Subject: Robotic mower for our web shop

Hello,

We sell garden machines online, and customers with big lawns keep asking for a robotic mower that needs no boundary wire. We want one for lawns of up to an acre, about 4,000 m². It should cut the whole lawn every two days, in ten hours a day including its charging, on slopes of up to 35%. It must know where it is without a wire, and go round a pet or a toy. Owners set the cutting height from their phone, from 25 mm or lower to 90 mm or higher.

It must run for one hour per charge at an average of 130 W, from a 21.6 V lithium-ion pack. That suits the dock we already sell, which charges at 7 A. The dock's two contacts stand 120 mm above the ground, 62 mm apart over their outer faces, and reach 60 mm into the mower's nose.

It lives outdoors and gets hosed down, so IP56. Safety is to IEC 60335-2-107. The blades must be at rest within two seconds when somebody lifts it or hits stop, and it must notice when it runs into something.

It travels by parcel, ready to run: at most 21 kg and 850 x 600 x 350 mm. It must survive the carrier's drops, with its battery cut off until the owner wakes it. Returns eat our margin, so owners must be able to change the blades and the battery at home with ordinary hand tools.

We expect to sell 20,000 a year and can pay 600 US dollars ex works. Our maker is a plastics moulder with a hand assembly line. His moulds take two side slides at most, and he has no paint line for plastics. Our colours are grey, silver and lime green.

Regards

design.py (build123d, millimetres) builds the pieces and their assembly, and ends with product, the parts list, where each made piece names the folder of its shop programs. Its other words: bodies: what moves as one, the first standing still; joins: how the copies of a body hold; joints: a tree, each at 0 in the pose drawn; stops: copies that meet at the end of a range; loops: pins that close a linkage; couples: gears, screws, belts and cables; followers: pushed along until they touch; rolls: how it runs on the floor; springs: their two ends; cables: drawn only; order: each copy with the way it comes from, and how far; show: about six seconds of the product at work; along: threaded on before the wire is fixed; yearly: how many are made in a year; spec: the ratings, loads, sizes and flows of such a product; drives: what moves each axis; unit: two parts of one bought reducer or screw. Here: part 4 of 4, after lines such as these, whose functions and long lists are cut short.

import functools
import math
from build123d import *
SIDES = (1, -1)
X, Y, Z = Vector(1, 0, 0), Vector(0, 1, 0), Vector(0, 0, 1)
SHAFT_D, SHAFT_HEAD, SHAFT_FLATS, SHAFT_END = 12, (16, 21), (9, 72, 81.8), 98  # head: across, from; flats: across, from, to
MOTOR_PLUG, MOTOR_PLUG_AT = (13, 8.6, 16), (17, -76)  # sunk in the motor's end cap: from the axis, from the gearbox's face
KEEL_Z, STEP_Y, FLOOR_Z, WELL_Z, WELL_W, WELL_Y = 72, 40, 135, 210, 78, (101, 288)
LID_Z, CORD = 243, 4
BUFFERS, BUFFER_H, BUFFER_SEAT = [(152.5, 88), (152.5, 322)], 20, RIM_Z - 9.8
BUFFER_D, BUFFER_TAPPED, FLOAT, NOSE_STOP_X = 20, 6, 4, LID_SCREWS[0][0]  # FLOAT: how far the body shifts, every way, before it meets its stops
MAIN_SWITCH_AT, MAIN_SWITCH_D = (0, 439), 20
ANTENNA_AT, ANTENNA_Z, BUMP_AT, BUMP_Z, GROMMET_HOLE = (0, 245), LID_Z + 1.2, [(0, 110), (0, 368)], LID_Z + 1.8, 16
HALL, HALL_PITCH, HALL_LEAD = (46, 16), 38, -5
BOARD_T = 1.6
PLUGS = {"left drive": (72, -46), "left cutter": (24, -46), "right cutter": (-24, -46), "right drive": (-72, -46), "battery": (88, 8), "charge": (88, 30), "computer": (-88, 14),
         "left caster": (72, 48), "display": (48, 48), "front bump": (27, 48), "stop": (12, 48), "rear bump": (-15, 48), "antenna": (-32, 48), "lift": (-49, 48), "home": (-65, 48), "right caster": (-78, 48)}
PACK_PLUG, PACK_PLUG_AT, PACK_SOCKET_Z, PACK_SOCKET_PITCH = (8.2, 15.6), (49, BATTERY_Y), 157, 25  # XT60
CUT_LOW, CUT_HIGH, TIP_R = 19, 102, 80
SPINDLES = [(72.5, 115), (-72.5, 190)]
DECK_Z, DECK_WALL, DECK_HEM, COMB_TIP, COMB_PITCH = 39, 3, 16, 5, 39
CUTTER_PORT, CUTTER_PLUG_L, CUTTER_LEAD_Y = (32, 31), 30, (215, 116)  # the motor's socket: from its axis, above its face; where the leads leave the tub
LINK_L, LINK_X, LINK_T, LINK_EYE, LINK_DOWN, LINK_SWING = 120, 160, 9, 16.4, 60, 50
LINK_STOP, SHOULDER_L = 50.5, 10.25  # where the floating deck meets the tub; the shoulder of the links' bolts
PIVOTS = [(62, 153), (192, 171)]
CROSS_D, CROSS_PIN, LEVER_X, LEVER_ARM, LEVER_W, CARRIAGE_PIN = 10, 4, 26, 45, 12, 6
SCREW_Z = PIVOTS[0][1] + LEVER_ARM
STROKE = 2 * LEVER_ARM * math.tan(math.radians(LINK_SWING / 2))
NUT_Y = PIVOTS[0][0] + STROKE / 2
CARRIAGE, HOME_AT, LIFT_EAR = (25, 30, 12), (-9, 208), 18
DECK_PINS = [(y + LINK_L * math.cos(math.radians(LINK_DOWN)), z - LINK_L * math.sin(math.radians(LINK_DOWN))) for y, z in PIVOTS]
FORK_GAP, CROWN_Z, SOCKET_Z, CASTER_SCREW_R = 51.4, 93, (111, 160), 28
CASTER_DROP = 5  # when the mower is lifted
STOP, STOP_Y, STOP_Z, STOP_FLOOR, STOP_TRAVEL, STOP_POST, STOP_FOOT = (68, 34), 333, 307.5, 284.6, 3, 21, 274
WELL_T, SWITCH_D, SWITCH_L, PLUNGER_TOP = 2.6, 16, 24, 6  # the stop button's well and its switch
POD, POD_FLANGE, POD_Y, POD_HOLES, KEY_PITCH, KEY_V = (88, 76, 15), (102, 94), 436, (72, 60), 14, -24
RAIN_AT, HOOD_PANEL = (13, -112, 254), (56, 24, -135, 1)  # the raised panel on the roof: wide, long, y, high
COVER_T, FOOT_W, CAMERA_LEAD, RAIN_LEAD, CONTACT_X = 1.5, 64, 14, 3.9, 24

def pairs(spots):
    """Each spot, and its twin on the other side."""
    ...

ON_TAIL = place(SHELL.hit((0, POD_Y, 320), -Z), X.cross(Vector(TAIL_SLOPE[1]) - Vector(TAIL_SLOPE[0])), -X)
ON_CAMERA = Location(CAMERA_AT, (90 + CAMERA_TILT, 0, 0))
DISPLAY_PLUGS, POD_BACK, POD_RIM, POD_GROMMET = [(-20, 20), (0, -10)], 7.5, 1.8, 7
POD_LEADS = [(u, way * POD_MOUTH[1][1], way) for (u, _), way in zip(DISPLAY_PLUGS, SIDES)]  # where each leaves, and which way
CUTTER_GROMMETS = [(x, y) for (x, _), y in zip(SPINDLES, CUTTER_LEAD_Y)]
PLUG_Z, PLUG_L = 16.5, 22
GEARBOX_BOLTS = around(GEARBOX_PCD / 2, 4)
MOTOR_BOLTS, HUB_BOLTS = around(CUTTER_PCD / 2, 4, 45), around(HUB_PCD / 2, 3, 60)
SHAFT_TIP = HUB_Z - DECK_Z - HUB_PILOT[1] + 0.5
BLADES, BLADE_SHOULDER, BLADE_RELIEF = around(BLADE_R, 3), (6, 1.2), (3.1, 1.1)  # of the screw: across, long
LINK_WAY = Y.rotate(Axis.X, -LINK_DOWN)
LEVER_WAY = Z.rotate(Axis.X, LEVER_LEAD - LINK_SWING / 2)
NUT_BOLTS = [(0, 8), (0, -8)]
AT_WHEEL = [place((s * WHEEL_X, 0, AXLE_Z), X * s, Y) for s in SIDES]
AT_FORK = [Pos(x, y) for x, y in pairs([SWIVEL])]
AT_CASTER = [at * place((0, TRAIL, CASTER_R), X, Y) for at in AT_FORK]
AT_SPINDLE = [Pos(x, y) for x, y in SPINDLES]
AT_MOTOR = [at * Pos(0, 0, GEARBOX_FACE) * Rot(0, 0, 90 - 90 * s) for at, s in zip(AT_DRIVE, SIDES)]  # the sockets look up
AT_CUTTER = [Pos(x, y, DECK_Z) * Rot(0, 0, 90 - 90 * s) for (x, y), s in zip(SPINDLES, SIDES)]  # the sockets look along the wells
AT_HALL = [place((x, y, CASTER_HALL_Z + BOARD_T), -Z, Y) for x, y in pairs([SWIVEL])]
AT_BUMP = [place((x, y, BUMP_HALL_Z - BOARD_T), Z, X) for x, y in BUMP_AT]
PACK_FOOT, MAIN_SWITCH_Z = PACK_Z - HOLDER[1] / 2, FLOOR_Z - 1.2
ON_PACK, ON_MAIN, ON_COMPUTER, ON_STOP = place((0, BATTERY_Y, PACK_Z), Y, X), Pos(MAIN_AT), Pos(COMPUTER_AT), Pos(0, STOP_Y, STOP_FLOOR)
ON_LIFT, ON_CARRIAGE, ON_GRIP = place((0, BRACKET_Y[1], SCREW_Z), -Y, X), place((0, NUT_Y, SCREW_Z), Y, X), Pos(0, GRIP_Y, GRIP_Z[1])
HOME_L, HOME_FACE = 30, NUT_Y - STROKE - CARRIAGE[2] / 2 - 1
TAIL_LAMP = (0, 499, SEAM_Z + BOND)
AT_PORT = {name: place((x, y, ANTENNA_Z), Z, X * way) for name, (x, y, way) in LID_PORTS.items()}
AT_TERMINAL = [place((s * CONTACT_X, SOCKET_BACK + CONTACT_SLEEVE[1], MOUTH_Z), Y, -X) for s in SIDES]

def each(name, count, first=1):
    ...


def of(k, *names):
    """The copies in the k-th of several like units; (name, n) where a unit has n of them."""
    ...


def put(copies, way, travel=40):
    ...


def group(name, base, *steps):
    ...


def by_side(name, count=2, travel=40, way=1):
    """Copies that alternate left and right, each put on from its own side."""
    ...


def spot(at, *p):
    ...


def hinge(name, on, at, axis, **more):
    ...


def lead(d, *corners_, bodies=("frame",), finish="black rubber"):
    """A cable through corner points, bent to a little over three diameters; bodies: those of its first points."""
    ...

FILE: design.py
def plug(name, high=26):
    """Down onto a socket of the main board."""
    return [spot(ON_MAIN, *PLUGS[name], z) for z in (high, BOARD_T)]


def loop(name, x, y):
    """Along the lid to y, round, and into a plug."""
    end = spot(AT_PORT[name], 0, PLUG_L, PLUG_Z)
    return [(x, y, end[2]), (end[0], y, end[2]), end]


def tail(name, long):
    """Down from a socket of the lid."""
    return [spot(AT_PORT[name], 0, 0, -11 - z) for z in (0, long)]


def hall_lead(at, long):
    return [spot(at, 0, HALL_LEAD, z) for z in (0, -long)]


def slack(start, y, x):
    """A service loop under the lid: on from the last point to y, and across to x."""
    return [*start, (start[-1][0], y, start[-1][2]), (x, y, start[-1][2])]


def pod_lead(k, long):
    """From a socket of the display board, out through its grommet."""
    u, v, way = POD_LEADS[k]
    return [spot(ON_TAIL, u, along, -POD[2]) for along in (DISPLAY_PLUGS[k][1] + 3 * way, v + long * way)]


GREY, DARK, BLACK, LIME, SILVER = "#626366 plastic", "#47484b plastic", "#242528 plastic", "#82c828 plastic", "#d2d4d7 plastic"
MADE = {
    ("ASA", GREY): ["Shell", "Rear body", "Handle", "Left rail", "Right rail", "Camera hood", "Top panel", "Bonnet panel", "Display pod", "Wheel cover"],
    ("ASA", SILVER): ["Left shoulder panel", "Right shoulder panel", "Nose strip", "Tail strip", "Wheel star"],
    ("ASA", DARK): ["Front skirt", "Side guard", "Upper grip", "Lower grip"],
    ("ASA", BLACK): ["Display cover"],
    ("ASA", LIME): ["Camera bezel"],
    ("ASA", "#e62832 plastic"): ["Stop button"],
    ("PC", LIME): ["Left marker", "Right marker", "Light guide"],
    ("PC", "white plastic"): ["Lamp lens"],
    ("PC", "clear"): ["Display window"],
    ("PA6-GF30", BLACK): ["Tub", "Lid", "Hatch", "Deck", "Wheel rim", "Cutter disc", "Drive link", "Idler link", "Lift lever"],
    ("PA6-GF30", GREY): ["Caster fork", "Caster half"],
    ("PC-ABS V0", BLACK): ["Cell holder", "Pack case", "Pack base", "Charging socket"],
    ("PET", "white plastic"): ["Pull tab"],
    ("TPU", LIME): ["Tyre", "Guard bumper"],
    ("TPU", DARK): ["Left arch pad", "Right arch pad", "Left bumper pad", "Right bumper pad", "Tail pad", "Caster tyre"],
    ("silicone", DARK): ["Keypad"],
    ("foam", "black rubber"): ["Battery pad", "Hatch gasket", "Spreader gasket"],  # closed-cell EPDM
    ("aluminium A380", "aluminium"): ["Drive housing", "Heat spreader"],
    ("aluminium A380", "black paint"): ["Camera body"],
    ("aluminium 6061-T6", "aluminium"): ["Cutter hub"],
    ("aluminium 6063-T6", "black anodised aluminium"): ["Heat sink"],
    ("stainless steel 303", "stainless steel"): ["Wheel shaft"],
    ("stainless steel 304", "stainless steel"): ["Cross shaft", "Guard rod", "Stop spring", "Caster stem", "Caster axle", "Blade screw"],
    ("stainless steel 420", "stainless steel"): ["Blade"],
    ("sintered stainless steel", "steel"): ["Wheel hub"],
    ("galvanised steel DX51D", "zinc steel"): ["Lift bracket", "Camera bracket"],
    ("brass C360", "brass"): ["Lift carriage"],
    ("phosphor bronze", "nickel"): ["Charging contact"],
    ("nickel silver", "nickel"): ["Cell strap", "End strap"],
    ("silicone", "#8d94a8 plastic"): ["Gap pad"],  # filled with ceramic to lead heat
    ("FR4", "green plastic"): ["Main board", "Display board", "Hall board", "Bump board"],  # lacquered against damp after their test
}
# Screws, nuts, washers, clips and pins are stainless. Machine screws without a lock nut have a locking patch on their thread.
STANDARD = {
    "TAPPING 4.2x32": ["Hood screw"], "TAPPING 4.2x45": ["Handle screw"],
    "TAPPING 4.2x16": ["Lid screw", "Hatch screw", "Bracket screw", "Rear body screw", "Ear screw", "Camera foot screw"],
    "TAPPING 3.5x9.5": ["Hall screw"], "TAPPING 3.5x13": ["Stop screw", "Nose screw", "Rail screw"],
    "TAPPING 3.5x19": ["Caster screw", "Guard screw", "Grip screw", "Main board screw"],
    "TAPPING 2.9x9.5": ["Computer screw", "Display screw", "Pack socket screw"], "TAPPING 2.9x13": ["Top panel screw"],
    "ISO4762 M3x8": ["Module screw", "Camera screw"], "ISO4762 M3x10": ["Gearbox screw", "Lift motor screw"], "ISO4762 M3x16": ["Carriage screw"],
    "ISO4762 M4x10": ["Contact screw"], "ISO4762 M4x12": ["Flange screw"], "ISO4762 M6x20": ["Buffer screw"],
    "ISO7380 M4x8": ["Cutter motor screw", "Disc screw", "Hub screw"], "ISO4026 M4x6": ["Set screw"],
    "ISO10511 M3": ["Lift motor nut"], "ISO10511 M4": ["Contact nut"], "ISO7040 M8": ["Wheel nut"],
    "ISO4035 M5x0.5": ["Sensor nut"], "ISO4035 M10x0.75": ["Socket nut"], "ISO4035 M12x1.5": ["Antenna nut"], "ISO7089 M6": ["Buffer washer"], "ISO7089 M8": ["Wheel washer"],
    "ISO2338 4x14": ["Rain electrode"], "ISO2338 6x26": ["Carriage pin"], "DIN6799 7": ["Stem clip", "Axle clip"],
}
# The magnets are N42, with their south poles to the sensors. A stem's gives 70 mT, and 11 when the caster drops; its Hall switch closes above 36 and opens below 15.
# The body's two give 50 mT at their three-axis sensors, 9 mT more across for each mm of shift, and 18 less for each mm of rise.
# The buffers give 24 N/mm together. A shift of 1.5 at either magnet is a bump: 36 N head-on, 15 N across the tail, against 92 N of thrust; a rise of 0.7 is a lift.
STOCK = {"INSERT M4x8": ["Drive insert", "Blade insert"], "INSERT M6x8": ["Pivot insert", "Lug insert", "Buffer insert"], "ORING 54x2": ["Flange seal"], "ORING 10x1.2": ["Cross shaft seal"],
         "MAGNET 6x2": ["Stem magnet"], "MAGNET 8x3": ["Bump magnet"]}


def bought(name, material, grams, finish=None, **more):
    return {"bought": name, "material": material, "grams": grams, "finish": finish or material, **more}


def thread(male, d, pitch, start, end, spots=((0, 0),)):
    return [{"male": male, "d": d, "pitch": pitch, "from": [round(x, 3), round(y, 3), start], "to": [round(x, 3), round(y, 3), end]} for x, y in spots]


# Both are wound for 20 V, which the pack still gives behind the drivers when it is due for the dock
DRIVE = "brushless gear motor 20 V 50 W with Hall sensors and a sunk socket, planetary gearbox 52:1"
CUTTER = "brushless motor 20 V 60 W 3000 rpm with Hall sensors and an M12 socket, ribbed aluminium case, IP66"
LIFT = "gear motor 24 V 5 W 30:1 with pulse counter and lead screw Tr8x2"
BEARINGS = [("Wheel", "6001-2RS, 12 x 28 x 8", (7, 15)), ("Caster", "608-2RS, 8 x 22 x 7", (4, 8))]
BUSH, SWITCH = "flanged plain bush {} x {} x {}, flange {}, plastic", "push switch for a 16 mm hole, IP67, one NC contact, opens at 1 of 3.2 travel"
UNITS = {
    "Drive motor": bought(DRIVE, "steel", 1080, threads=thread(False, 3, 0.5, 0, -8, GEARBOX_BOLTS)),
    "Drive output": bought(DRIVE, "steel", 12),
    "Cutter motor": bought(CUTTER, "steel", 580, threads=thread(False, 4, 0.7, 0, 8, MOTOR_BOLTS) + [{"male": True, "d": 12, "pitch": 1, "from": [0, *CUTTER_PORT], "to": [0, CUTTER_PORT[0] + 8, CUTTER_PORT[1]]}]),
    "Cutter shaft": bought(CUTTER, "steel", 30, threads=thread(False, 4, 0.7, SHAFT_TIP, SHAFT_TIP + 8)),
    "Cutter plug": bought("hybrid plug M12, three poles of 8 A and five for signals, IP67, moulded on its cable", "brass", 12, BLACK, threads=thread(False, 12, 1, 0, 8)),
    "Drive plug": bought("latching plug, 8 poles at 3 mm, 8.5 A", "PA6", 2, BLACK),
    "Main switch": bought("latching push switch for a 20 mm hole, one pole, 20 A 24 V DC, IP67", "PA6", 18, BLACK, threads=thread(True, MAIN_SWITCH_D, 1, 0, -13)),
    "Main switch seal": bought("flat sealing washer 20.2 x 26 x 1.5, EPDM", "rubber EPDM", 0.4, "black rubber"),
    "Main switch nut": bought("panel nut M20 x 1, 24 across flats, 4 thick", "brass", 6, "nickel", threads=thread(False, MAIN_SWITCH_D, 1, 0, 4)),
    "Contact sleeve": bought("spacer sleeve 4.3 x 7 x 2.5, brass, tinned", "brass", 0.5, "nickel"),
    "Lift motor": bought(LIFT, "steel", 160),
    "Lift screw": bought(LIFT, "stainless steel", 38),
    "Lift nut": bought(LIFT, "brass", 13, threads=thread(False, 3, 0.5, 0, 3.5, NUT_BOLTS)),
    "Home sensor": bought("inductive proximity sensor M5 x 30, 10-30 V, NPN, 1.5 mm for all metals", "stainless steel", 6, threads=thread(True, 5, 0.5, 0, HOME_L)),
    "Computer": bought("vision computer 24 V 8 W with 4G, Wi-Fi and Bluetooth", "FR4", 75, "green plastic"),
    "Antenna": bought("RTK GNSS antenna with receiver, 5 V 0.5 W, M12 stud", "ABS", 150, BLACK, threads=thread(True, 12, 1.5, 0, -13)),
    "Camera module": bought("RGB and depth camera module with LED headlamp and rain input, 5 V 3 W", "FR4", 28, BLACK),
    "Camera window": bought("cover glass 60 x 32 x 1.1", "glass", 5, "clear"),
    "LCD": bought("graphic LCD 128 x 64, SPI, 3.3 V, with backlight", "glass", 18, "#1c2420 plastic"),
    "Tail lamp": bought("LED strip 5 V 0.5 W, 100 mm, potted, self-adhesive", "FR4", 2, "white plastic"),
    "Cell": bought("lithium-ion cell 18650, 3.6 V 2.5 Ah, in a nickel-plated steel can", "steel", 46, "#3f9a62 plastic"),
    "Board spacer": bought("spacer sleeve 4.3 x 8 x 5", "aluminium", 0.5),
    "Protection board": bought("battery protection board 6S 20 A with balancer, thermistor and XT60 plug", "FR4", 49, "green plastic"),
    "Pack socket": bought("panel socket XT60, 30 A", "PA6", 7, "yellow plastic"),
    "Lid socket": bought("panel socket M8, 4 poles, 4 A, IP67, M10 x 0.75 mounting", "brass", 8, "nickel", threads=thread(True, 10, 0.75, 0, -11) + thread(True, 8, 1, 2.5, 9.5)),
    "Lid plug": bought("angle plug M8, 4 poles, 4 A, IP67, moulded on its cable", "brass", 7, BLACK, threads=thread(False, 8, 1, 3.5, 9.5)),
    "Vent": bought("membrane vent M10 x 0.75, IP68", "PA6", 2, BLACK, threads=thread(True, 10, 0.75, 0, -11)),
    "Socket seal": bought("flat sealing washer 10.2 x 15 x 1.5, EPDM", "rubber EPDM", 0.2, "black rubber"),
    "Gearbox screw seal": bought("bonded seal for M3, 3.1 x 7.5 x 1, stainless with an NBR lip", "stainless steel", 0.2),
    "Stop switch": bought(SWITCH, "stainless steel", 16, threads=thread(True, SWITCH_D, 1, 0, -12)),
    "Stop plunger": bought(SWITCH, "stainless steel", 3),
    "Switch nut": bought("panel nut M16 x 1, 19 across flats, 3 thick", "brass", 2.8, "nickel", threads=thread(False, SWITCH_D, 1, 0, 3)),
    "Ring terminal": bought("crimp ring terminal M4, 1 mm2, tinned", "copper", 0.9, "nickel"),
    "Cable tie": bought("cable tie 2.5 x 100, cut short", "PA6", 0.2, BLACK, flexible=True),
    "Cross pin": bought("slotted spring pin ISO 8752 4 x 16, stainless", "stainless steel", 1),
    "Lid seal": bought("sealing cord ring 4 mm, EPDM", "rubber EPDM", 23, "black rubber"),
    **{f"{name} bearing {race}": bought(f"sealed ball bearing {size}", "steel", grams) for name, size, masses in BEARINGS for race, grams in zip(("inner", "outer"), masses)},
    "Antenna seal": bought("flat sealing washer 12.5 x 26 x 1.5, EPDM", "rubber EPDM", 0.7, "black rubber"),
    "Stem seal cap": bought("round rubber sealing end cap 14.6 x 20, EPDM", "rubber EPDM", 1.8, "black rubber"),
    "Shaft seal": bought("rotary shaft seal 12 x 22 x 7, type AS, nbr", "rubber NBR", 4.1, "black rubber"),
    "Shaft circlip": bought("shaft circlip DIN 471 12 x 1, groove 11.5 x 1.1", "spring steel", 0.6, "blackened steel", flexible=True),
    "Bore circlip": bought("bore circlip DIN 472 28 x 1.2, groove 29.4 x 1.3", "spring steel", 1.8, "blackened steel", flexible=True),
    "Bearing sleeve": bought("spacer sleeve 12 x 16 x 11", "steel", 7.4),
    "Caster sleeve": bought("spacer sleeve 8 x 12 x 34", "steel", 16),
    "Caster shim": bought("shim ring DIN 988 8 x 12 x 1.5", "steel", 0.7),
    **{name: bought("large or penny washer ISO7093 M4, 12 x 1, A2", "stainless steel", 0.8) for name in ("Stop washer", "Hub washer")},
    "Pivot screw": bought("pivot bolt M6 with a shoulder 8 x 10.25, hexagon socket, A2", "stainless steel", 11, threads=thread(True, 6, 1, -SHOULDER_L, -SHOULDER_L - 11)),
    "Buffer": bought("rubber buffer 20 x 20, type B, M6 x 18, 40 Shore A", "rubber NR", 20, "black rubber", threads=thread(True, 6, 1, BUFFER_H, BUFFER_H + 18) + thread(False, 6, 1, 0, BUFFER_TAPPED)),
    **{name: bought(BUSH.format(*size), "acetal (POM)", 0.6, "#8a8d90 plastic")
       for name, size in (("Swivel bush", (8, 10, 10, 15)), ("Link bush", (8, 10, 10, 15)), ("Cross bush", (10, 12, 10, 18)), ("Screw bush", (6, 8, 5, 12)))},
    "Tub grommet": bought("sealing grommet for a 16 mm hole and a 5 mm cable, 3 mm panel, IP67", "rubber EPDM", 2, "black rubber"),
    "Pod grommet": bought("sealing grommet for a 7 mm hole and a 3.5 mm cable, 2 mm panel, IP67", "rubber EPDM", 0.3, "black rubber"),
    "Camera grommet": bought("sealing grommet for a 12 mm hole and three cables, 1.5 mm panel, IP67", "rubber EPDM", 0.9, "black rubber"),
}
PIECES = {**{name: {"folder": name.lower().replace(" ", "_"), "material": material, "finish": finish} for (material, finish), names in MADE.items() for name in names},
          **{name: {"bought": size, "material": "stainless steel", "finish": "stainless steel"} for size, names in STANDARD.items() for name in names},
          **{name: {"bought": size} for size, names in STOCK.items() for name in names}, **UNITS}
PIECES["Wheel shaft"]["threads"] = thread(True, 8, 1.25, SHAFT_FLATS[2] + 2.5, SHAFT_END)
PIECES["Blade screw"]["threads"] = thread(True, 4, 0.7, -BLADE_SHOULDER[1] - BLADE_RELIEF[1], -10.5)

HANDS = ((1, "left", 1), (2, "right", -1))
TRIM = ["Left shoulder panel-1", "Right shoulder panel-1", "Left marker-1", "Right marker-1", "Bonnet panel-1", "Left arch pad-1", "Right arch pad-1"]
STRAPS = [(f"Cell strap-{k + 1}", range(3 * k + 1, 3 * k + 7)) for k in range(5)] + [("End strap-1", range(16, 19)), ("End strap-2", range(1, 4))]
BODIES, JOINTS, JOINS, BENCH = {"frame": ["Tub-1"]}, [], [], []
for k, hand, s in HANDS:
    out, wheel, swivel, caster, cutter, idler = X * s, f"{hand} wheel", f"{hand} swivel", f"{hand} caster", f"{hand} cutter", f"{hand} idler"
    one = lambda name: f"{name}-{k}"
    inner, outer = of(k, ("Wheel bearing inner", 2)), of(k, ("Wheel bearing outer", 2))
    small, large, halves = of(k, ("Caster bearing inner", 2)), of(k, ("Caster bearing outer", 2)), of(k, ("Caster half", 2))
    BODIES |= {
        wheel: of(k, "Wheel shaft", "Drive output", "Bearing sleeve", "Shaft circlip", "Wheel hub", "Wheel rim", "Tyre", "Wheel washer", "Wheel nut", "Wheel cover", "Wheel star") + inner,
        swivel: of(k, "Caster fork", "Caster stem", "Stem clip", "Stem magnet", "Caster axle", "Axle clip", "Caster sleeve", ("Caster shim", 2)) + small,
        caster: halves + large + of(k, "Caster tyre", ("Caster screw", 2)),
        cutter: of(k, "Cutter shaft", "Cutter hub", "Set screw", "Hub washer", "Hub screw", "Cutter disc", ("Disc screw", 3), ("Blade screw", 3), ("Blade insert", 3)),
        idler: [one("Idler link"), f"Link bush-{k + 2}", f"Link bush-{k + 4}"],
        **{f"{hand} blade {j}": [copy] for j, copy in enumerate(of(k, ("Blade", 3)), 1)},
    }
    JOINTS += [
        hinge(wheel, "frame", AT_WHEEL[k - 1].position, X),
        {**hinge(swivel, "frame", spot(AT_FORK[k - 1], 0, 0, SOCKET_Z[0]), Z), "type": "turn-slide", "range": [-CASTER_DROP, 0], "lifted": True, "holds_by": "load"},
        hinge(caster, swivel, AT_CASTER[k - 1].position, X),
        hinge(idler, "frame", (s * LINK_X, *PIVOTS[1]), X, range=[0, LINK_SWING]),
        hinge(cutter, "deck", (*SPINDLES[k - 1], DECK_Z), Z),
        *(hinge(f"{hand} blade {j}", cutter, (AT_SPINDLE[k - 1] * Pos(*p, CUT_LOW)).position, Z) for j, p in enumerate(BLADES, 1)),
    ]
    JOINS += [  # the inserts are knurled, and set with heat
        *([a, b, "press"] for a, b in ((one("Shaft seal"), one("Drive housing")), (one("Wheel hub"), one("Wheel rim")), (one("Caster stem"), one("Caster fork")),
                                       (one("Cross bush"), "Tub-1"), (one("Pivot insert"), "Tub-1"), (one("Cross pin"), one("Drive link")), (one("Cross pin"), "Cross shaft-1"),
                                       (one("Link bush"), one("Drive link")), (f"Link bush-{k + 2}", one("Idler link")), (f"Link bush-{k + 4}", one("Idler link")))),
        *([a, "Tub-1", "press"] for a in of(k, ("Drive insert", 4), ("Swivel bush", 2))), *([a, "Shell-1", "press"] for a in of(k, ("Buffer insert", 2))),
        *([a, "Deck-1", "press"] for a in of(k, ("Lug insert", 2))), *([a, one("Cutter disc"), "press"] for a in of(k, ("Blade insert", 3))),
        [one("Drive plug"), one("Drive motor"), "press"], [one("Contact sleeve"), "Charging socket-1", "press"], [one("Bump magnet"), "Shell-1", "glue"],
        [one("Caster axle"), one("Caster fork"), "press"], [one("Carriage pin"), "Lift carriage-1", "press"], [f"Cross pin-{k + 2}", one("Lift lever"), "press"], [f"Cross pin-{k + 2}", "Cross shaft-1", "press"],
        *([a, one("Wheel shaft"), "press"] for a in inner), *([a, b, "press"] for a, b in zip(large, halves)),
        [one("Tyre"), one("Wheel rim"), "overmould"], [one("Wheel cover"), one("Wheel rim"), "snap"], [one("Wheel star"), one("Wheel cover"), "glue"],
        [one("Shaft circlip"), one("Wheel shaft"), "snap"], [one("Bore circlip"), one("Drive housing"), "snap"],
        [one("Stem clip"), one("Caster stem"), "snap"], [one("Axle clip"), one("Caster axle"), "snap"], [one("Stem magnet"), one("Caster stem"), "glue"],
        [one("Guard rod"), "Deck-1", "glue"], [one("Stem seal cap"), "Tub-1", "press"],
        [one("Rain electrode"), "Camera hood-1", "glue"], [one("Guard bumper"), one("Side guard"), "glue"], [f"{hand.title()} bumper pad-1", "Shell-1", "snap"], [one("Tub grommet"), "Tub-1", "snap"],
    ]
    BENCH += [
        group(f"{hand} spindle", one("Wheel shaft"), put([inner[0], outer[0]], out, 70), put(one("Bearing sleeve"), out, 60), put([inner[1], outer[1]], out, 50), put(one("Shaft circlip"), out)),
        group(f"{hand} drive", one("Drive housing"), put(f"@{hand} spindle", -out, 100), put(one("Bore circlip"), -out), put(one("Shaft seal"), out),
              put(of(k, "Drive motor", "Drive output"), -out), put(of(k, ("Gearbox screw seal", 4)), out), put(of(k, ("Gearbox screw", 4)), out), put(one("Flange seal"), -out, 90)),
        group(f"{hand} tyre", one("Wheel rim"), {"put": [one("Tyre")], "in_place": "poured"}, put(one("Wheel hub"), -out)),  # injected round the rim
        group(f"{hand} cover", one("Wheel cover"), put(one("Wheel star"), out)),
        group(f"{hand} roller", halves[0], put([small[0], large[0]], X), put(one("Caster tyre"), -X), put(one("Caster sleeve"), -X, 50), put(halves[1], -X),
              put([small[1], large[1]], -X), *(put(screw, way) for screw, way in zip(of(k, ("Caster screw", 2)), (X, -X))), *(put(shim, way) for shim, way in zip(of(k, ("Caster shim", 2)), (X, -X)))),
        group(f"{hand} fork", one("Caster fork"), put(one("Caster stem"), -Z, 90), put(f"@{hand} roller", -Z, 70), put(one("Caster axle"), X, 70), put(one("Axle clip"), Y, 15)),
        group(f"{hand} motor", of(k, "Cutter motor", "Cutter shaft"), put(one("Cutter hub"), -Z), put(one("Hub washer"), -Z), put(one("Hub screw"), -Z), put(one("Set screw"), X)),
        group(f"{hand} disc", one("Cutter disc"), put(of(k, ("Blade insert", 3)), -Z), put(of(k, ("Blade", 3)), -Z), put(of(k, ("Blade screw", 3)), -Z)),
        group(f"{hand} link", one("Drive link"), put(one("Link bush"), -out)),
        group(f"{hand} idler", one("Idler link"), put(BODIES[idler][1:], -out)),
        group(f"{hand} guard", one("Side guard"), put(one("Guard bumper"), out - Y * 0.5)),
    ]
# The shell and all that it carries can shift by FLOAT on its rubber buffers, up to the lid's collars and the tub's nose stops; it counts as part of the frame
BODIES |= {
    "lift arms": ["Cross shaft-1", *each("Lift lever", 2), *each("Cross pin", 4), *each("Drive link", 2), *each("Link bush", 2)],
    "deck": ["Deck-1", *(c for k in (1, 2) for c in of(k, "Guard rod", "Cutter motor", "Cutter plug", ("Cutter motor screw", 4), ("Lug insert", 2))), *each("Pivot screw", 4, 3)],
    "height": ["Lift carriage-1", "Lift nut-1", *each("Carriage pin", 2), *each("Carriage screw", 2)],
    "lift screw": ["Lift screw-1"],
    "stop": ["Stop button-1", *each("Stop washer", 2), *each("Stop screw", 2)],
    "stop switch": ["Stop plunger-1"],
}
JOINTS = [
    {**hinge("height", "frame", ON_CARRIAGE.position, -Y, range=[0, round(STROKE, 2)]), "type": "slide"},
    hinge("lift screw", "frame", ON_LIFT.position, Y),
    hinge("lift arms", "frame", (0, *PIVOTS[0]), X, range=[0, LINK_SWING]),
    hinge("deck", "lift arms", (0, *DECK_PINS[0]), X, range=[-LINK_SWING, 0]),
    *({**hinge(name, "frame", ON_STOP.position, -Z, range=[0, STOP_TRAVEL]), "type": "slide"} for name in ("stop", "stop switch")),
    *JOINTS,
]
JOINS += [
    *([a, "Shell-1", "glue"] for a in TRIM + ["Nose strip-1", "Display pod-1"]),
    *([a, "Rear body-1", "glue"] for a in ("Light guide-1", "Tail lamp-1", "Tail strip-1", "Tail pad-1")),
    *([a, "Camera body-1", "glue"] for a in ("Camera bezel-1", "Camera window-1", "Lamp lens-1")),
    ["Display window-1", "Display pod-1", "glue"], ["LCD-1", "Display board-1", "glue"], ["Keypad-1", "Display board-1", "snap"], ["Heat sink-1", "Computer-1", "glue"],
    *([a, "Heat spreader-1", "glue"] for a in each("Gap pad", 4)), ["Spreader gasket-1", "Tub-1", "glue"], ["Display cover-1", "Display pod-1", "glue"],
    ["Camera bracket-1", "Camera body-1", "glue"],  # a bead of sealant, under the screws' clamp
    ["Screw bush-1", "Lift bracket-1", "press"], ["Camera grommet-1", "Camera bracket-1", "snap"], ["Hatch gasket-1", "Hatch-1", "glue"],
    *([strap_, f"Cell-{j}", "weld"] for strap_, cells in STRAPS for j in cells), *([a, b, "glue"] for a in each("Cell", 18) for b in each("Cell holder", 2)),
    *([strap_, "Protection board-1", "solder"] for strap_, _ in STRAPS), *(["Protection board-1", a, "glue"] for a in each("Cell holder", 2)),
    ["Pack base-1", "Pack case-1", "glue"], ["Pull tab-1", "Pack base-1", "glue"], ["Battery pad-1", "Tub-1", "glue"], ["Battery pad-2", "Hatch-1", "glue"],
]
AHEAD, SLOPE = Plane(ON_CAMERA).z_dir, Plane(ON_TAIL).z_dir
ORDER = [
    *BENCH,
    group("lift unit", ["Lift motor-1", "Lift screw-1", "Lift nut-1"], put("Lift carriage-1", -Y, 70), put(each("Carriage screw", 2), -Y), *by_side("Carriage pin")),
    group("lift", "Lift bracket-1", put("Screw bush-1", Y), put("Home sensor-1", -Y), put("Sensor nut-1", -Y), put("Sensor nut-2", Y, 20), {"put": ["@lift unit"], "path": [[0, 7, 0], [0, 0, 45]]},
          put(each("Lift motor screw", 2), Y), put(each("Lift motor nut", 2), -Y, 10)),
    group("deck", "Deck-1", *by_side("Lug insert", 4), put(["@left motor", "@right motor"], Z), put(each("Cutter motor screw", 8), -Z),
          put(["@left disc", "@right disc"], -Z), put(each("Disc screw", 6), -Z), put(each("Guard rod", 2), -Z)),
    group("battery", "Cell holder-1", put(each("Cell", 18), Y), put("Cell holder-2", Y), put(each("Cell strap", 5)[::2], Y), put(each("Cell strap", 5)[1::2] + each("End strap", 2), -Y),
          put("Protection board-1", Z), put("Pack case-1", Z, 90), put("Pack base-1", -Z), put("Pull tab-1", -Z)),
    group("hatch", "Hatch-1", put(["Battery pad-2", "Hatch gasket-1"], Z)),
    group("lid", "Lid-1", put(each("Socket seal", 5) + ["Antenna seal-1"], Z), put(["Antenna-1", "Vent-1", *each("Lid socket", 4)], Z),
          put(["Antenna nut-1", *each("Bump board", 2), *each("Socket nut", 5)], -Z), put(each("Hall screw", 4, 5), -Z)),
    group("camera", "Camera body-1", put(["Camera bezel-1", "Camera window-1", "Lamp lens-1"], AHEAD), put("Camera module-1", -AHEAD), put(each("Module screw", 2), -AHEAD),
          put("Camera bracket-1", -AHEAD), put(each("Camera screw", 4) + ["Camera grommet-1"], -AHEAD)),
    group("display board", "Display board-1", put(["LCD-1", "Keypad-1"], SLOPE)),
    group("display", "Display pod-1", put("Display window-1", SLOPE), put("@display board", -SLOPE), put(each("Display screw", 4) + each("Pod grommet", 2), -SLOPE), put("Display cover-1", -SLOPE)),
    group("socket", "Charging socket-1", put(each("Contact sleeve", 2), Y), put(each("Charging contact", 2), -Y, 80), put(each("Contact screw", 2), -Y, 80), put(each("Ring terminal", 2), Y), put(each("Contact nut", 2), Y)),
    group("hood", "Camera hood-1", put(each("Rain electrode", 2), Z)),
    group("tail", "Rear body-1", put(["Light guide-1", "Tail lamp-1"], Z), put(["Tail strip-1", "Tail pad-1"], Y), put("@left guard", X), put("@right guard", -X), *by_side("Guard screw", 4, 20, -1)),
    group("handle", "Handle-1", put("Upper grip-1", Z), put("Lower grip-1", -Z), put(each("Grip screw", 2), -Z), put("Left rail-1", -Z), put("Right rail-1", -Z), put(each("Ear screw", 2), -Z)),
    group("body", "Shell-1", put(each("Buffer insert", 4) + each("Bump magnet", 2), -Z), put(TRIM + ["Top panel-1"], Z), put(each("Top panel screw", 4), -Z),
          put(["Stop switch-1", "Stop plunger-1"], Z, 60), put("Switch nut-1", -Z), put(each("Stop spring", 2), Z), put("Stop button-1", Z), put(each("Stop washer", 2), -Z), put(each("Stop screw", 2), -Z),
          {"put": ["@camera"], "path": [[0, -13, 0], [0, -45, 30]]}, put(each("Camera foot screw", 2), -Z), put("@hood", Z, 100), put(each("Hood screw", 2), -Z),
          put("Front skirt-1", Y), put("@socket", Y), put(each("Nose screw", 6), -Y), put(["Nose strip-1", "Left bumper pad-1", "Right bumper pad-1"], -Y), put("@display", SLOPE),
          put("@handle", Y + Z / 8, 420), put(each("Handle screw", 4), -Z), put("@tail", -Z, 120), put(each("Rear body screw", 4), -Z), *by_side("Rail screw", 4, 20, -1), put(each("Buffer", 4), -Z)),
    {"put": ["Tub-1"]},
    *(put(of(k, ("Drive insert", 4), "Pivot insert"), X * s) for k, _, s in HANDS),
    put("Main switch seal-1", -Z), put("Main switch-1", -Z), put("Main switch nut-1", Z),
    put(each("Tub grommet", 2) + each("Swivel bush", 4)[1::2] + ["Pack socket-1"], Z), put(each("Pack socket screw", 2) + each("Cable tie", 2), Z), put(each("Swivel bush", 4)[::2] + ["Battery pad-1"], -Z, 80),
    *(step for k, hand, s in HANDS for step in (put(f"@{hand} drive", X * s, 100), put(of(k, ("Flange screw", 4)), X * s))), put(each("Drive plug", 2), Z),
    put(["@left fork", "@right fork"], -Z, 80), *by_side("Stem clip", 2, 14, -1), put(each("Stem magnet", 2), Z), put(each("Stem seal cap", 2), Z, 40),
    put(each("Hall board", 2), Z), put(each("Hall screw", 4), Z),
    put(each("Lift lever", 2), Z, 60), put("Cross shaft-1", X, 350), put(each("Cross pin", 2, 3), LEVER_WAY, 25), *by_side("Cross shaft seal"), *by_side("Cross bush"),
    put(["@left link", "@left idler"], X), put(["@right link", "@right idler"], -X), put(each("Cross pin", 2), -X.cross(LINK_WAY), 25), *by_side("Pivot screw"),
    put("Spreader gasket-1", Z), put(["Heat spreader-1", "Computer-1"], Z, 80), put(each("Board spacer", 6) + each("Gap pad", 4), Z), put("Main board-1", Z, 60), put(each("Main board screw", 6) + each("Computer screw", 4), Z), put("Heat sink-1", Z),
    put("@lift", LEVER_WAY), put(each("Bracket screw", 4), Z),
    put("Lid seal-1", Z), put("@lid", Z, 60), put(each("Lid screw", 18), Z),
    put("@battery", -Z, 80), put("@hatch", -Z), put(each("Hatch screw", 6), -Z),
    put("@deck", -Z, 80), *(put(each("Pivot screw", 4, 3)[k::2], X * s) for k, s in enumerate(SIDES)), put("Cutter plug-1", Y, 20), {"put": ["Cutter plug-2"], "path": [[0, -80, 0], [-140, 0, 0]]},
    put(each("Lid plug", 4), Z), put("@body", Z, 260), put(each("Buffer washer", 2, 3), -Z), put(each("Buffer screw", 2, 3), -Z),
    *({"put": [f"{name}-{k}"], "path": [[0, 0, -24], [s * 110, 0, 0]]} for name in ("Buffer washer", "Buffer screw") for k, _, s in HANDS),
    *(step for k, hand, s in HANDS for step in (put(f"@{hand} tyre", X * s, 70), put(f"Wheel washer-{k}", X * s), put(f"Wheel nut-{k}", X * s), put(f"@{hand} cover", X * s))),
]

# Rails: the pack gives 21.6 V (25.2 V full), 20 A at most, through its protection board, the main switch under the tail and the main board's 15 A fuse.
#   VBAT 21.6 V: the dock charges it at 7 A, over two poles each way, through a 10 A fuse, a switch that the processor can open, and an ideal diode.
#   VAUX 21.6 V, behind a 3 A fuse: the step-down, the computer (0.4 A, switched by the processor) and, behind 0.1 A, the home sensor.
#   VMOT 21.6 V, 13 A with all motors at their rating: behind the cut-off MOSFET, which opens a second after the stop latch has fallen.
#   5 V, 1 A (step-down): the motors' Hall sensors, antenna and, behind 0.5 A, display board and tail lamp. 3.3 V, 0.2 A: processor, Hall and bump boards.
# Drivers, all on VMOT: a three-phase bridge of 95 milliohms, limited to 7.6 A, for each drive motor (2.8 A rated, 5.5 peak) and cutter motor (3.8 A, 7.1 peak),
#   by eight cores: three phases, five for the Hall sensors; an H-bridge, limited to 0.43 A, for the lift motor (five cores, with its pulse counter).
#   The four lose 8 W, which the heat spreader's fins give to the outside air at 2 K/W.
# Stop latch: the stop switch or a break in its lead, both casters dropping, the watchdog, or the processor (body lifted, tilt, overturning) trips it.
#   It brakes all four motors and cuts VMOT, and only the display's last key sets it again.
#   One caster drops over any bump, so it goes to the processor alone, which brakes the blades if the body rises or tilts, or if it stays down.
# Inputs: the stop switch, two caster Hall boards and the home sensor (three cores each); two bump boards by I2C; antenna, display and computer by UART.
#   Camera, headlamp and rain electrodes hang on the computer; the tail lamp on the display board.
#   What the shell carries unplugs at the lid. The leads' loops let the shell be held 260 above its place, and the lid 200, while they are plugged.
CABLES = [
    lead(3.5, (PACK_PLUG_AT[0], PACK_PLUG_AT[1] + 3.6, PACK_SOCKET_Z + 8), (PACK_PLUG_AT[0], PACK_PLUG_AT[1] + 3.6, 180), (120, 60, 180), (120, 300, 180), (104, 428, 186),
         *((MAIN_SWITCH_AT[0] + 4.5, MAIN_SWITCH_AT[1], MAIN_SWITCH_Z + z) for z in (50, 32)), finish="red rubber"),
    lead(3.5, *((MAIN_SWITCH_AT[0] - 4.5, MAIN_SWITCH_AT[1], MAIN_SWITCH_Z + z) for z in (32, 56)), (60, 385, 186), *(Vector(p) + Y * 2.5 for p in plug("battery", 30)), finish="red rubber"),
    lead(3.5, (PACK_PLUG_AT[0], PACK_PLUG_AT[1] - 3.6, PACK_SOCKET_Z + 8), (PACK_PLUG_AT[0], PACK_PLUG_AT[1] - 3.6, 184), (124, 56, 184), (124, 300, 184), (88, 340, 186), *(Vector(p) - Y * 2.5 for p in plug("battery", 30))),
    *(lead(5, *(spot(at, 0, MOTOR_PLUG_AT[0] + MOTOR_PLUG[2] + h, MOTOR_PLUG_AT[1]) for h in (0, 18)), (s * 131, 50, 171), (s * 131, 280, 171), *plug(f"{hand} drive", 34)) for at, (_, hand, s) in zip(AT_MOTOR, HANDS)),

    # each cutter's lead leaves its motor level, and rolls up in a loop in the free end of its well as the deck rises
    *(lead(5, *(spot(at, 0, CUTTER_PORT[0] + CUTTER_PLUG_L + u, CUTTER_PORT[1]) for u in (0, reach)), (*g, WELL_Z - 6), (*g, 232), (0.6 * g[0], 280, 230), *plug(f"{hand} cutter", 52), bodies=("deck", "deck", "frame"))
      for at, reach, g, (_, hand, _) in zip(AT_CUTTER, (34, 20), CUTTER_GROMMETS, HANDS)),
    lead(3.5, spot(ON_LIFT, 0, 0, -74), (0, 205, SCREW_Z), (-14, 300, 200), *plug("lift", 36)),
    lead(2.5, (HOME_AT[0], HOME_FACE - HOME_L, HOME_AT[1]), (HOME_AT[0], -10, HOME_AT[1]), (-50, -10, 208), (-50, 70, 213), (-50, 300, 213), *plug("home", 34)),
    lead(4, spot(ON_COMPUTER, -38, 0, BOARD_T + 5), spot(ON_COMPUTER, -38, 0, 26), (-121, 60, 178), (-121, 300, 178), (-88, 345, 180), *plug("computer", 34)),
    lead(3.5, *slack([(*ANTENNA_AT, ANTENNA_Z), (*ANTENNA_AT, 217)], 180, -26), (-26, 330, 210), *plug("antenna", 44)),
    *(lead(3.2, *hall_lead(at, 14), *plug(f"{hand} caster", 38)) for at, (_, hand, _) in zip(AT_HALL, HANDS)),
    lead(3.5, (0, STOP_Y, STOP_FLOOR - SWITCH_L), (0, STOP_Y, LID_Z + 5), (-51, STOP_Y, LID_Z + 5), *loop("stop", -51, 195)),
    lead(3.5, *slack(tail("stop", 14), 250, -36), (-36, 290, 219), *plug("stop", 50)),
    lead(3.2, *slack(hall_lead(AT_BUMP[0], 14), 55, 24), (24, 330, 222), *plug("front bump", 46)),
    lead(3.2, *slack(hall_lead(AT_BUMP[1], 12), 262, -22), (-18, 370, 214), *plug("rear bump", 40)),
    lead(3.5, *pod_lead(0, 18), (51, 345, ANTENNA_Z + PLUG_Z), *loop("display", 51, 195)),
    lead(3.5, *slack(tail("display", 14), 250, 48), (48, 370, 216), *plug("display", 46)),
    lead(3.5, *pod_lead(1, 30), Vector(TAIL_LAMP) + Z * 2),
    lead(4, spot(ON_CAMERA, 0, CAMERA_LEAD, 20 - BOARD_T), spot(ON_CAMERA, 0, CAMERA_LEAD, -42), (0, -84, 212), (-28, 6, 252), (-30, 45, 259), *loop("camera", -30, 170)),
    lead(4, *slack(tail("camera", 15), 175, -32), (-32, 100, 224), (-20, 30, 225), spot(ON_COMPUTER, 38, 0, 40), spot(ON_COMPUTER, 38, 0, BOARD_T + 5)),
    *(lead(1.2, (x, y, z), (x, y, z - 9), spot(ON_CAMERA, RAIN_LEAD * s, CAMERA_LEAD, -7), spot(ON_CAMERA, RAIN_LEAD * s, CAMERA_LEAD, 20 - BOARD_T)) for s, (x, y, z) in zip(SIDES, pairs([RAIN_AT]))),
    *(lead(2.5, spot(at, 0, 14, 2.3), spot(at, 0, 24, 2.3), (s * 36, -108, 165), (s * 44, -100, 198), (25 + 9.5 * s, -40, 226), (30 + 1.5 * s, 8, 253), (30 + 1.5 * s, 45, 259),
           *(Vector(p) + Vector(u, v) * (1.5 * s) for p, (u, v) in zip(loop("charge", 30, 150), ((1, -1), (-1, -1), (-1, 0)))), finish=finish)
      for s, at, finish in zip(SIDES, AT_TERMINAL, ("red rubber", "black rubber"))),
    lead(4.5, *slack(tail("charge", 16), 55, 92), (92, 300, 217), *plug("charge", 48)),
]

product = {
    "name": "Wire-free robotic lawn mower",
    "yearly": 20000,
    "pieces": PIECES,
    "bodies": BODIES,
    "joins": JOINS,
    "joints": JOINTS,
    "loops": [*({"between": [f"{hand} idler", "deck"], "at": [s * LINK_X, *DECK_PINS[1]], "axis": [1, 0, 0]} for _, hand, s in HANDS),
              # the slot has one side only: the deck's weight holds the levers on the pins, and a bump lifts the deck as far as LINK_STOP
              {"between": ["lift arms", "height"], "type": "slot", "at": [LEVER_X, NUT_Y, SCREW_Z], "axis": [1, 0, 0], "along": list(LEVER_WAY)}],
    "followers": [{"joint": "stop switch", "between": ["Stop plunger-1", "Stop button-1"], "toward": -1}],
    "couples": [{"follows": "lift screw", "drive": "height", "ratio": 180, "between": ["Lift screw-1", "Lift nut-1"], "unit": True}],
    "stops": [{"joint": "stop", "at": 0, "between": ["Stop washer-1", "Shell-1"]}, {"joint": "stop", "at": STOP_TRAVEL, "between": ["Stop button-1", "Shell-1"]}],
    "springs": [{"copy": f"Stop spring-{k}", "from": ["frame", [s * STOP_POST, STOP_Y, STOP_FLOOR]], "to": ["stop", [s * STOP_POST, STOP_Y, STOP_Z - 2.4]]} for k, _, s in HANDS],
    "drives": [*({"joint": f"{hand} wheel", "by": of(k, "Drive motor", "Drive output"), "rated": 5.5, "peak": 11, "speed": 342} for k, hand, _ in HANDS),
               *({"joint": f"{hand} cutter", "by": of(k, "Cutter motor", "Cutter shaft"), "rated": 0.19, "peak": 0.36, "speed": 18000} for k, hand, _ in HANDS),
               {"joint": "height", "by": ["Lift motor-1", "Lift screw-1"], "rated": 270, "peak": 350, "speed": 4}],
    "rolls": {"along": [0, -1, 0], "wheels": [[f"{hand} {joint}", f"{tyre_}-{k}"] for joint, tyre_ in (("wheel", "Tyre"), ("caster", "Caster tyre")) for k, hand, _ in HANDS]},
    "cables": CABLES,
    "order": ORDER,
    "show": [{"move": {"height": round(STROKE, 2)}, "seconds": 1},
             {"move": {"height": 12, "left cutter": 360, "right cutter": -360}, "seconds": 0.7},
             {"move": {"roll": 750, "left cutter": 2880, "right cutter": -2880}, "seconds": 2.4, "steady": True},
             {"move": {"roll": 570, "left cutter": 3600, "right cutter": -3600, "left swivel.turn": 180, "right swivel.turn": -180}, "seconds": 1},
             {"move": {"stop": STOP_TRAVEL, "height": 0}, "seconds": 0.7}, {"move": {"stop": 0}, "seconds": 0.3}],
    "spec": {"size": [749, 521, 323], "grams": 18500, "volts": 21.6, "watts": 130, "run_hours": 1, "ip": 56},
}
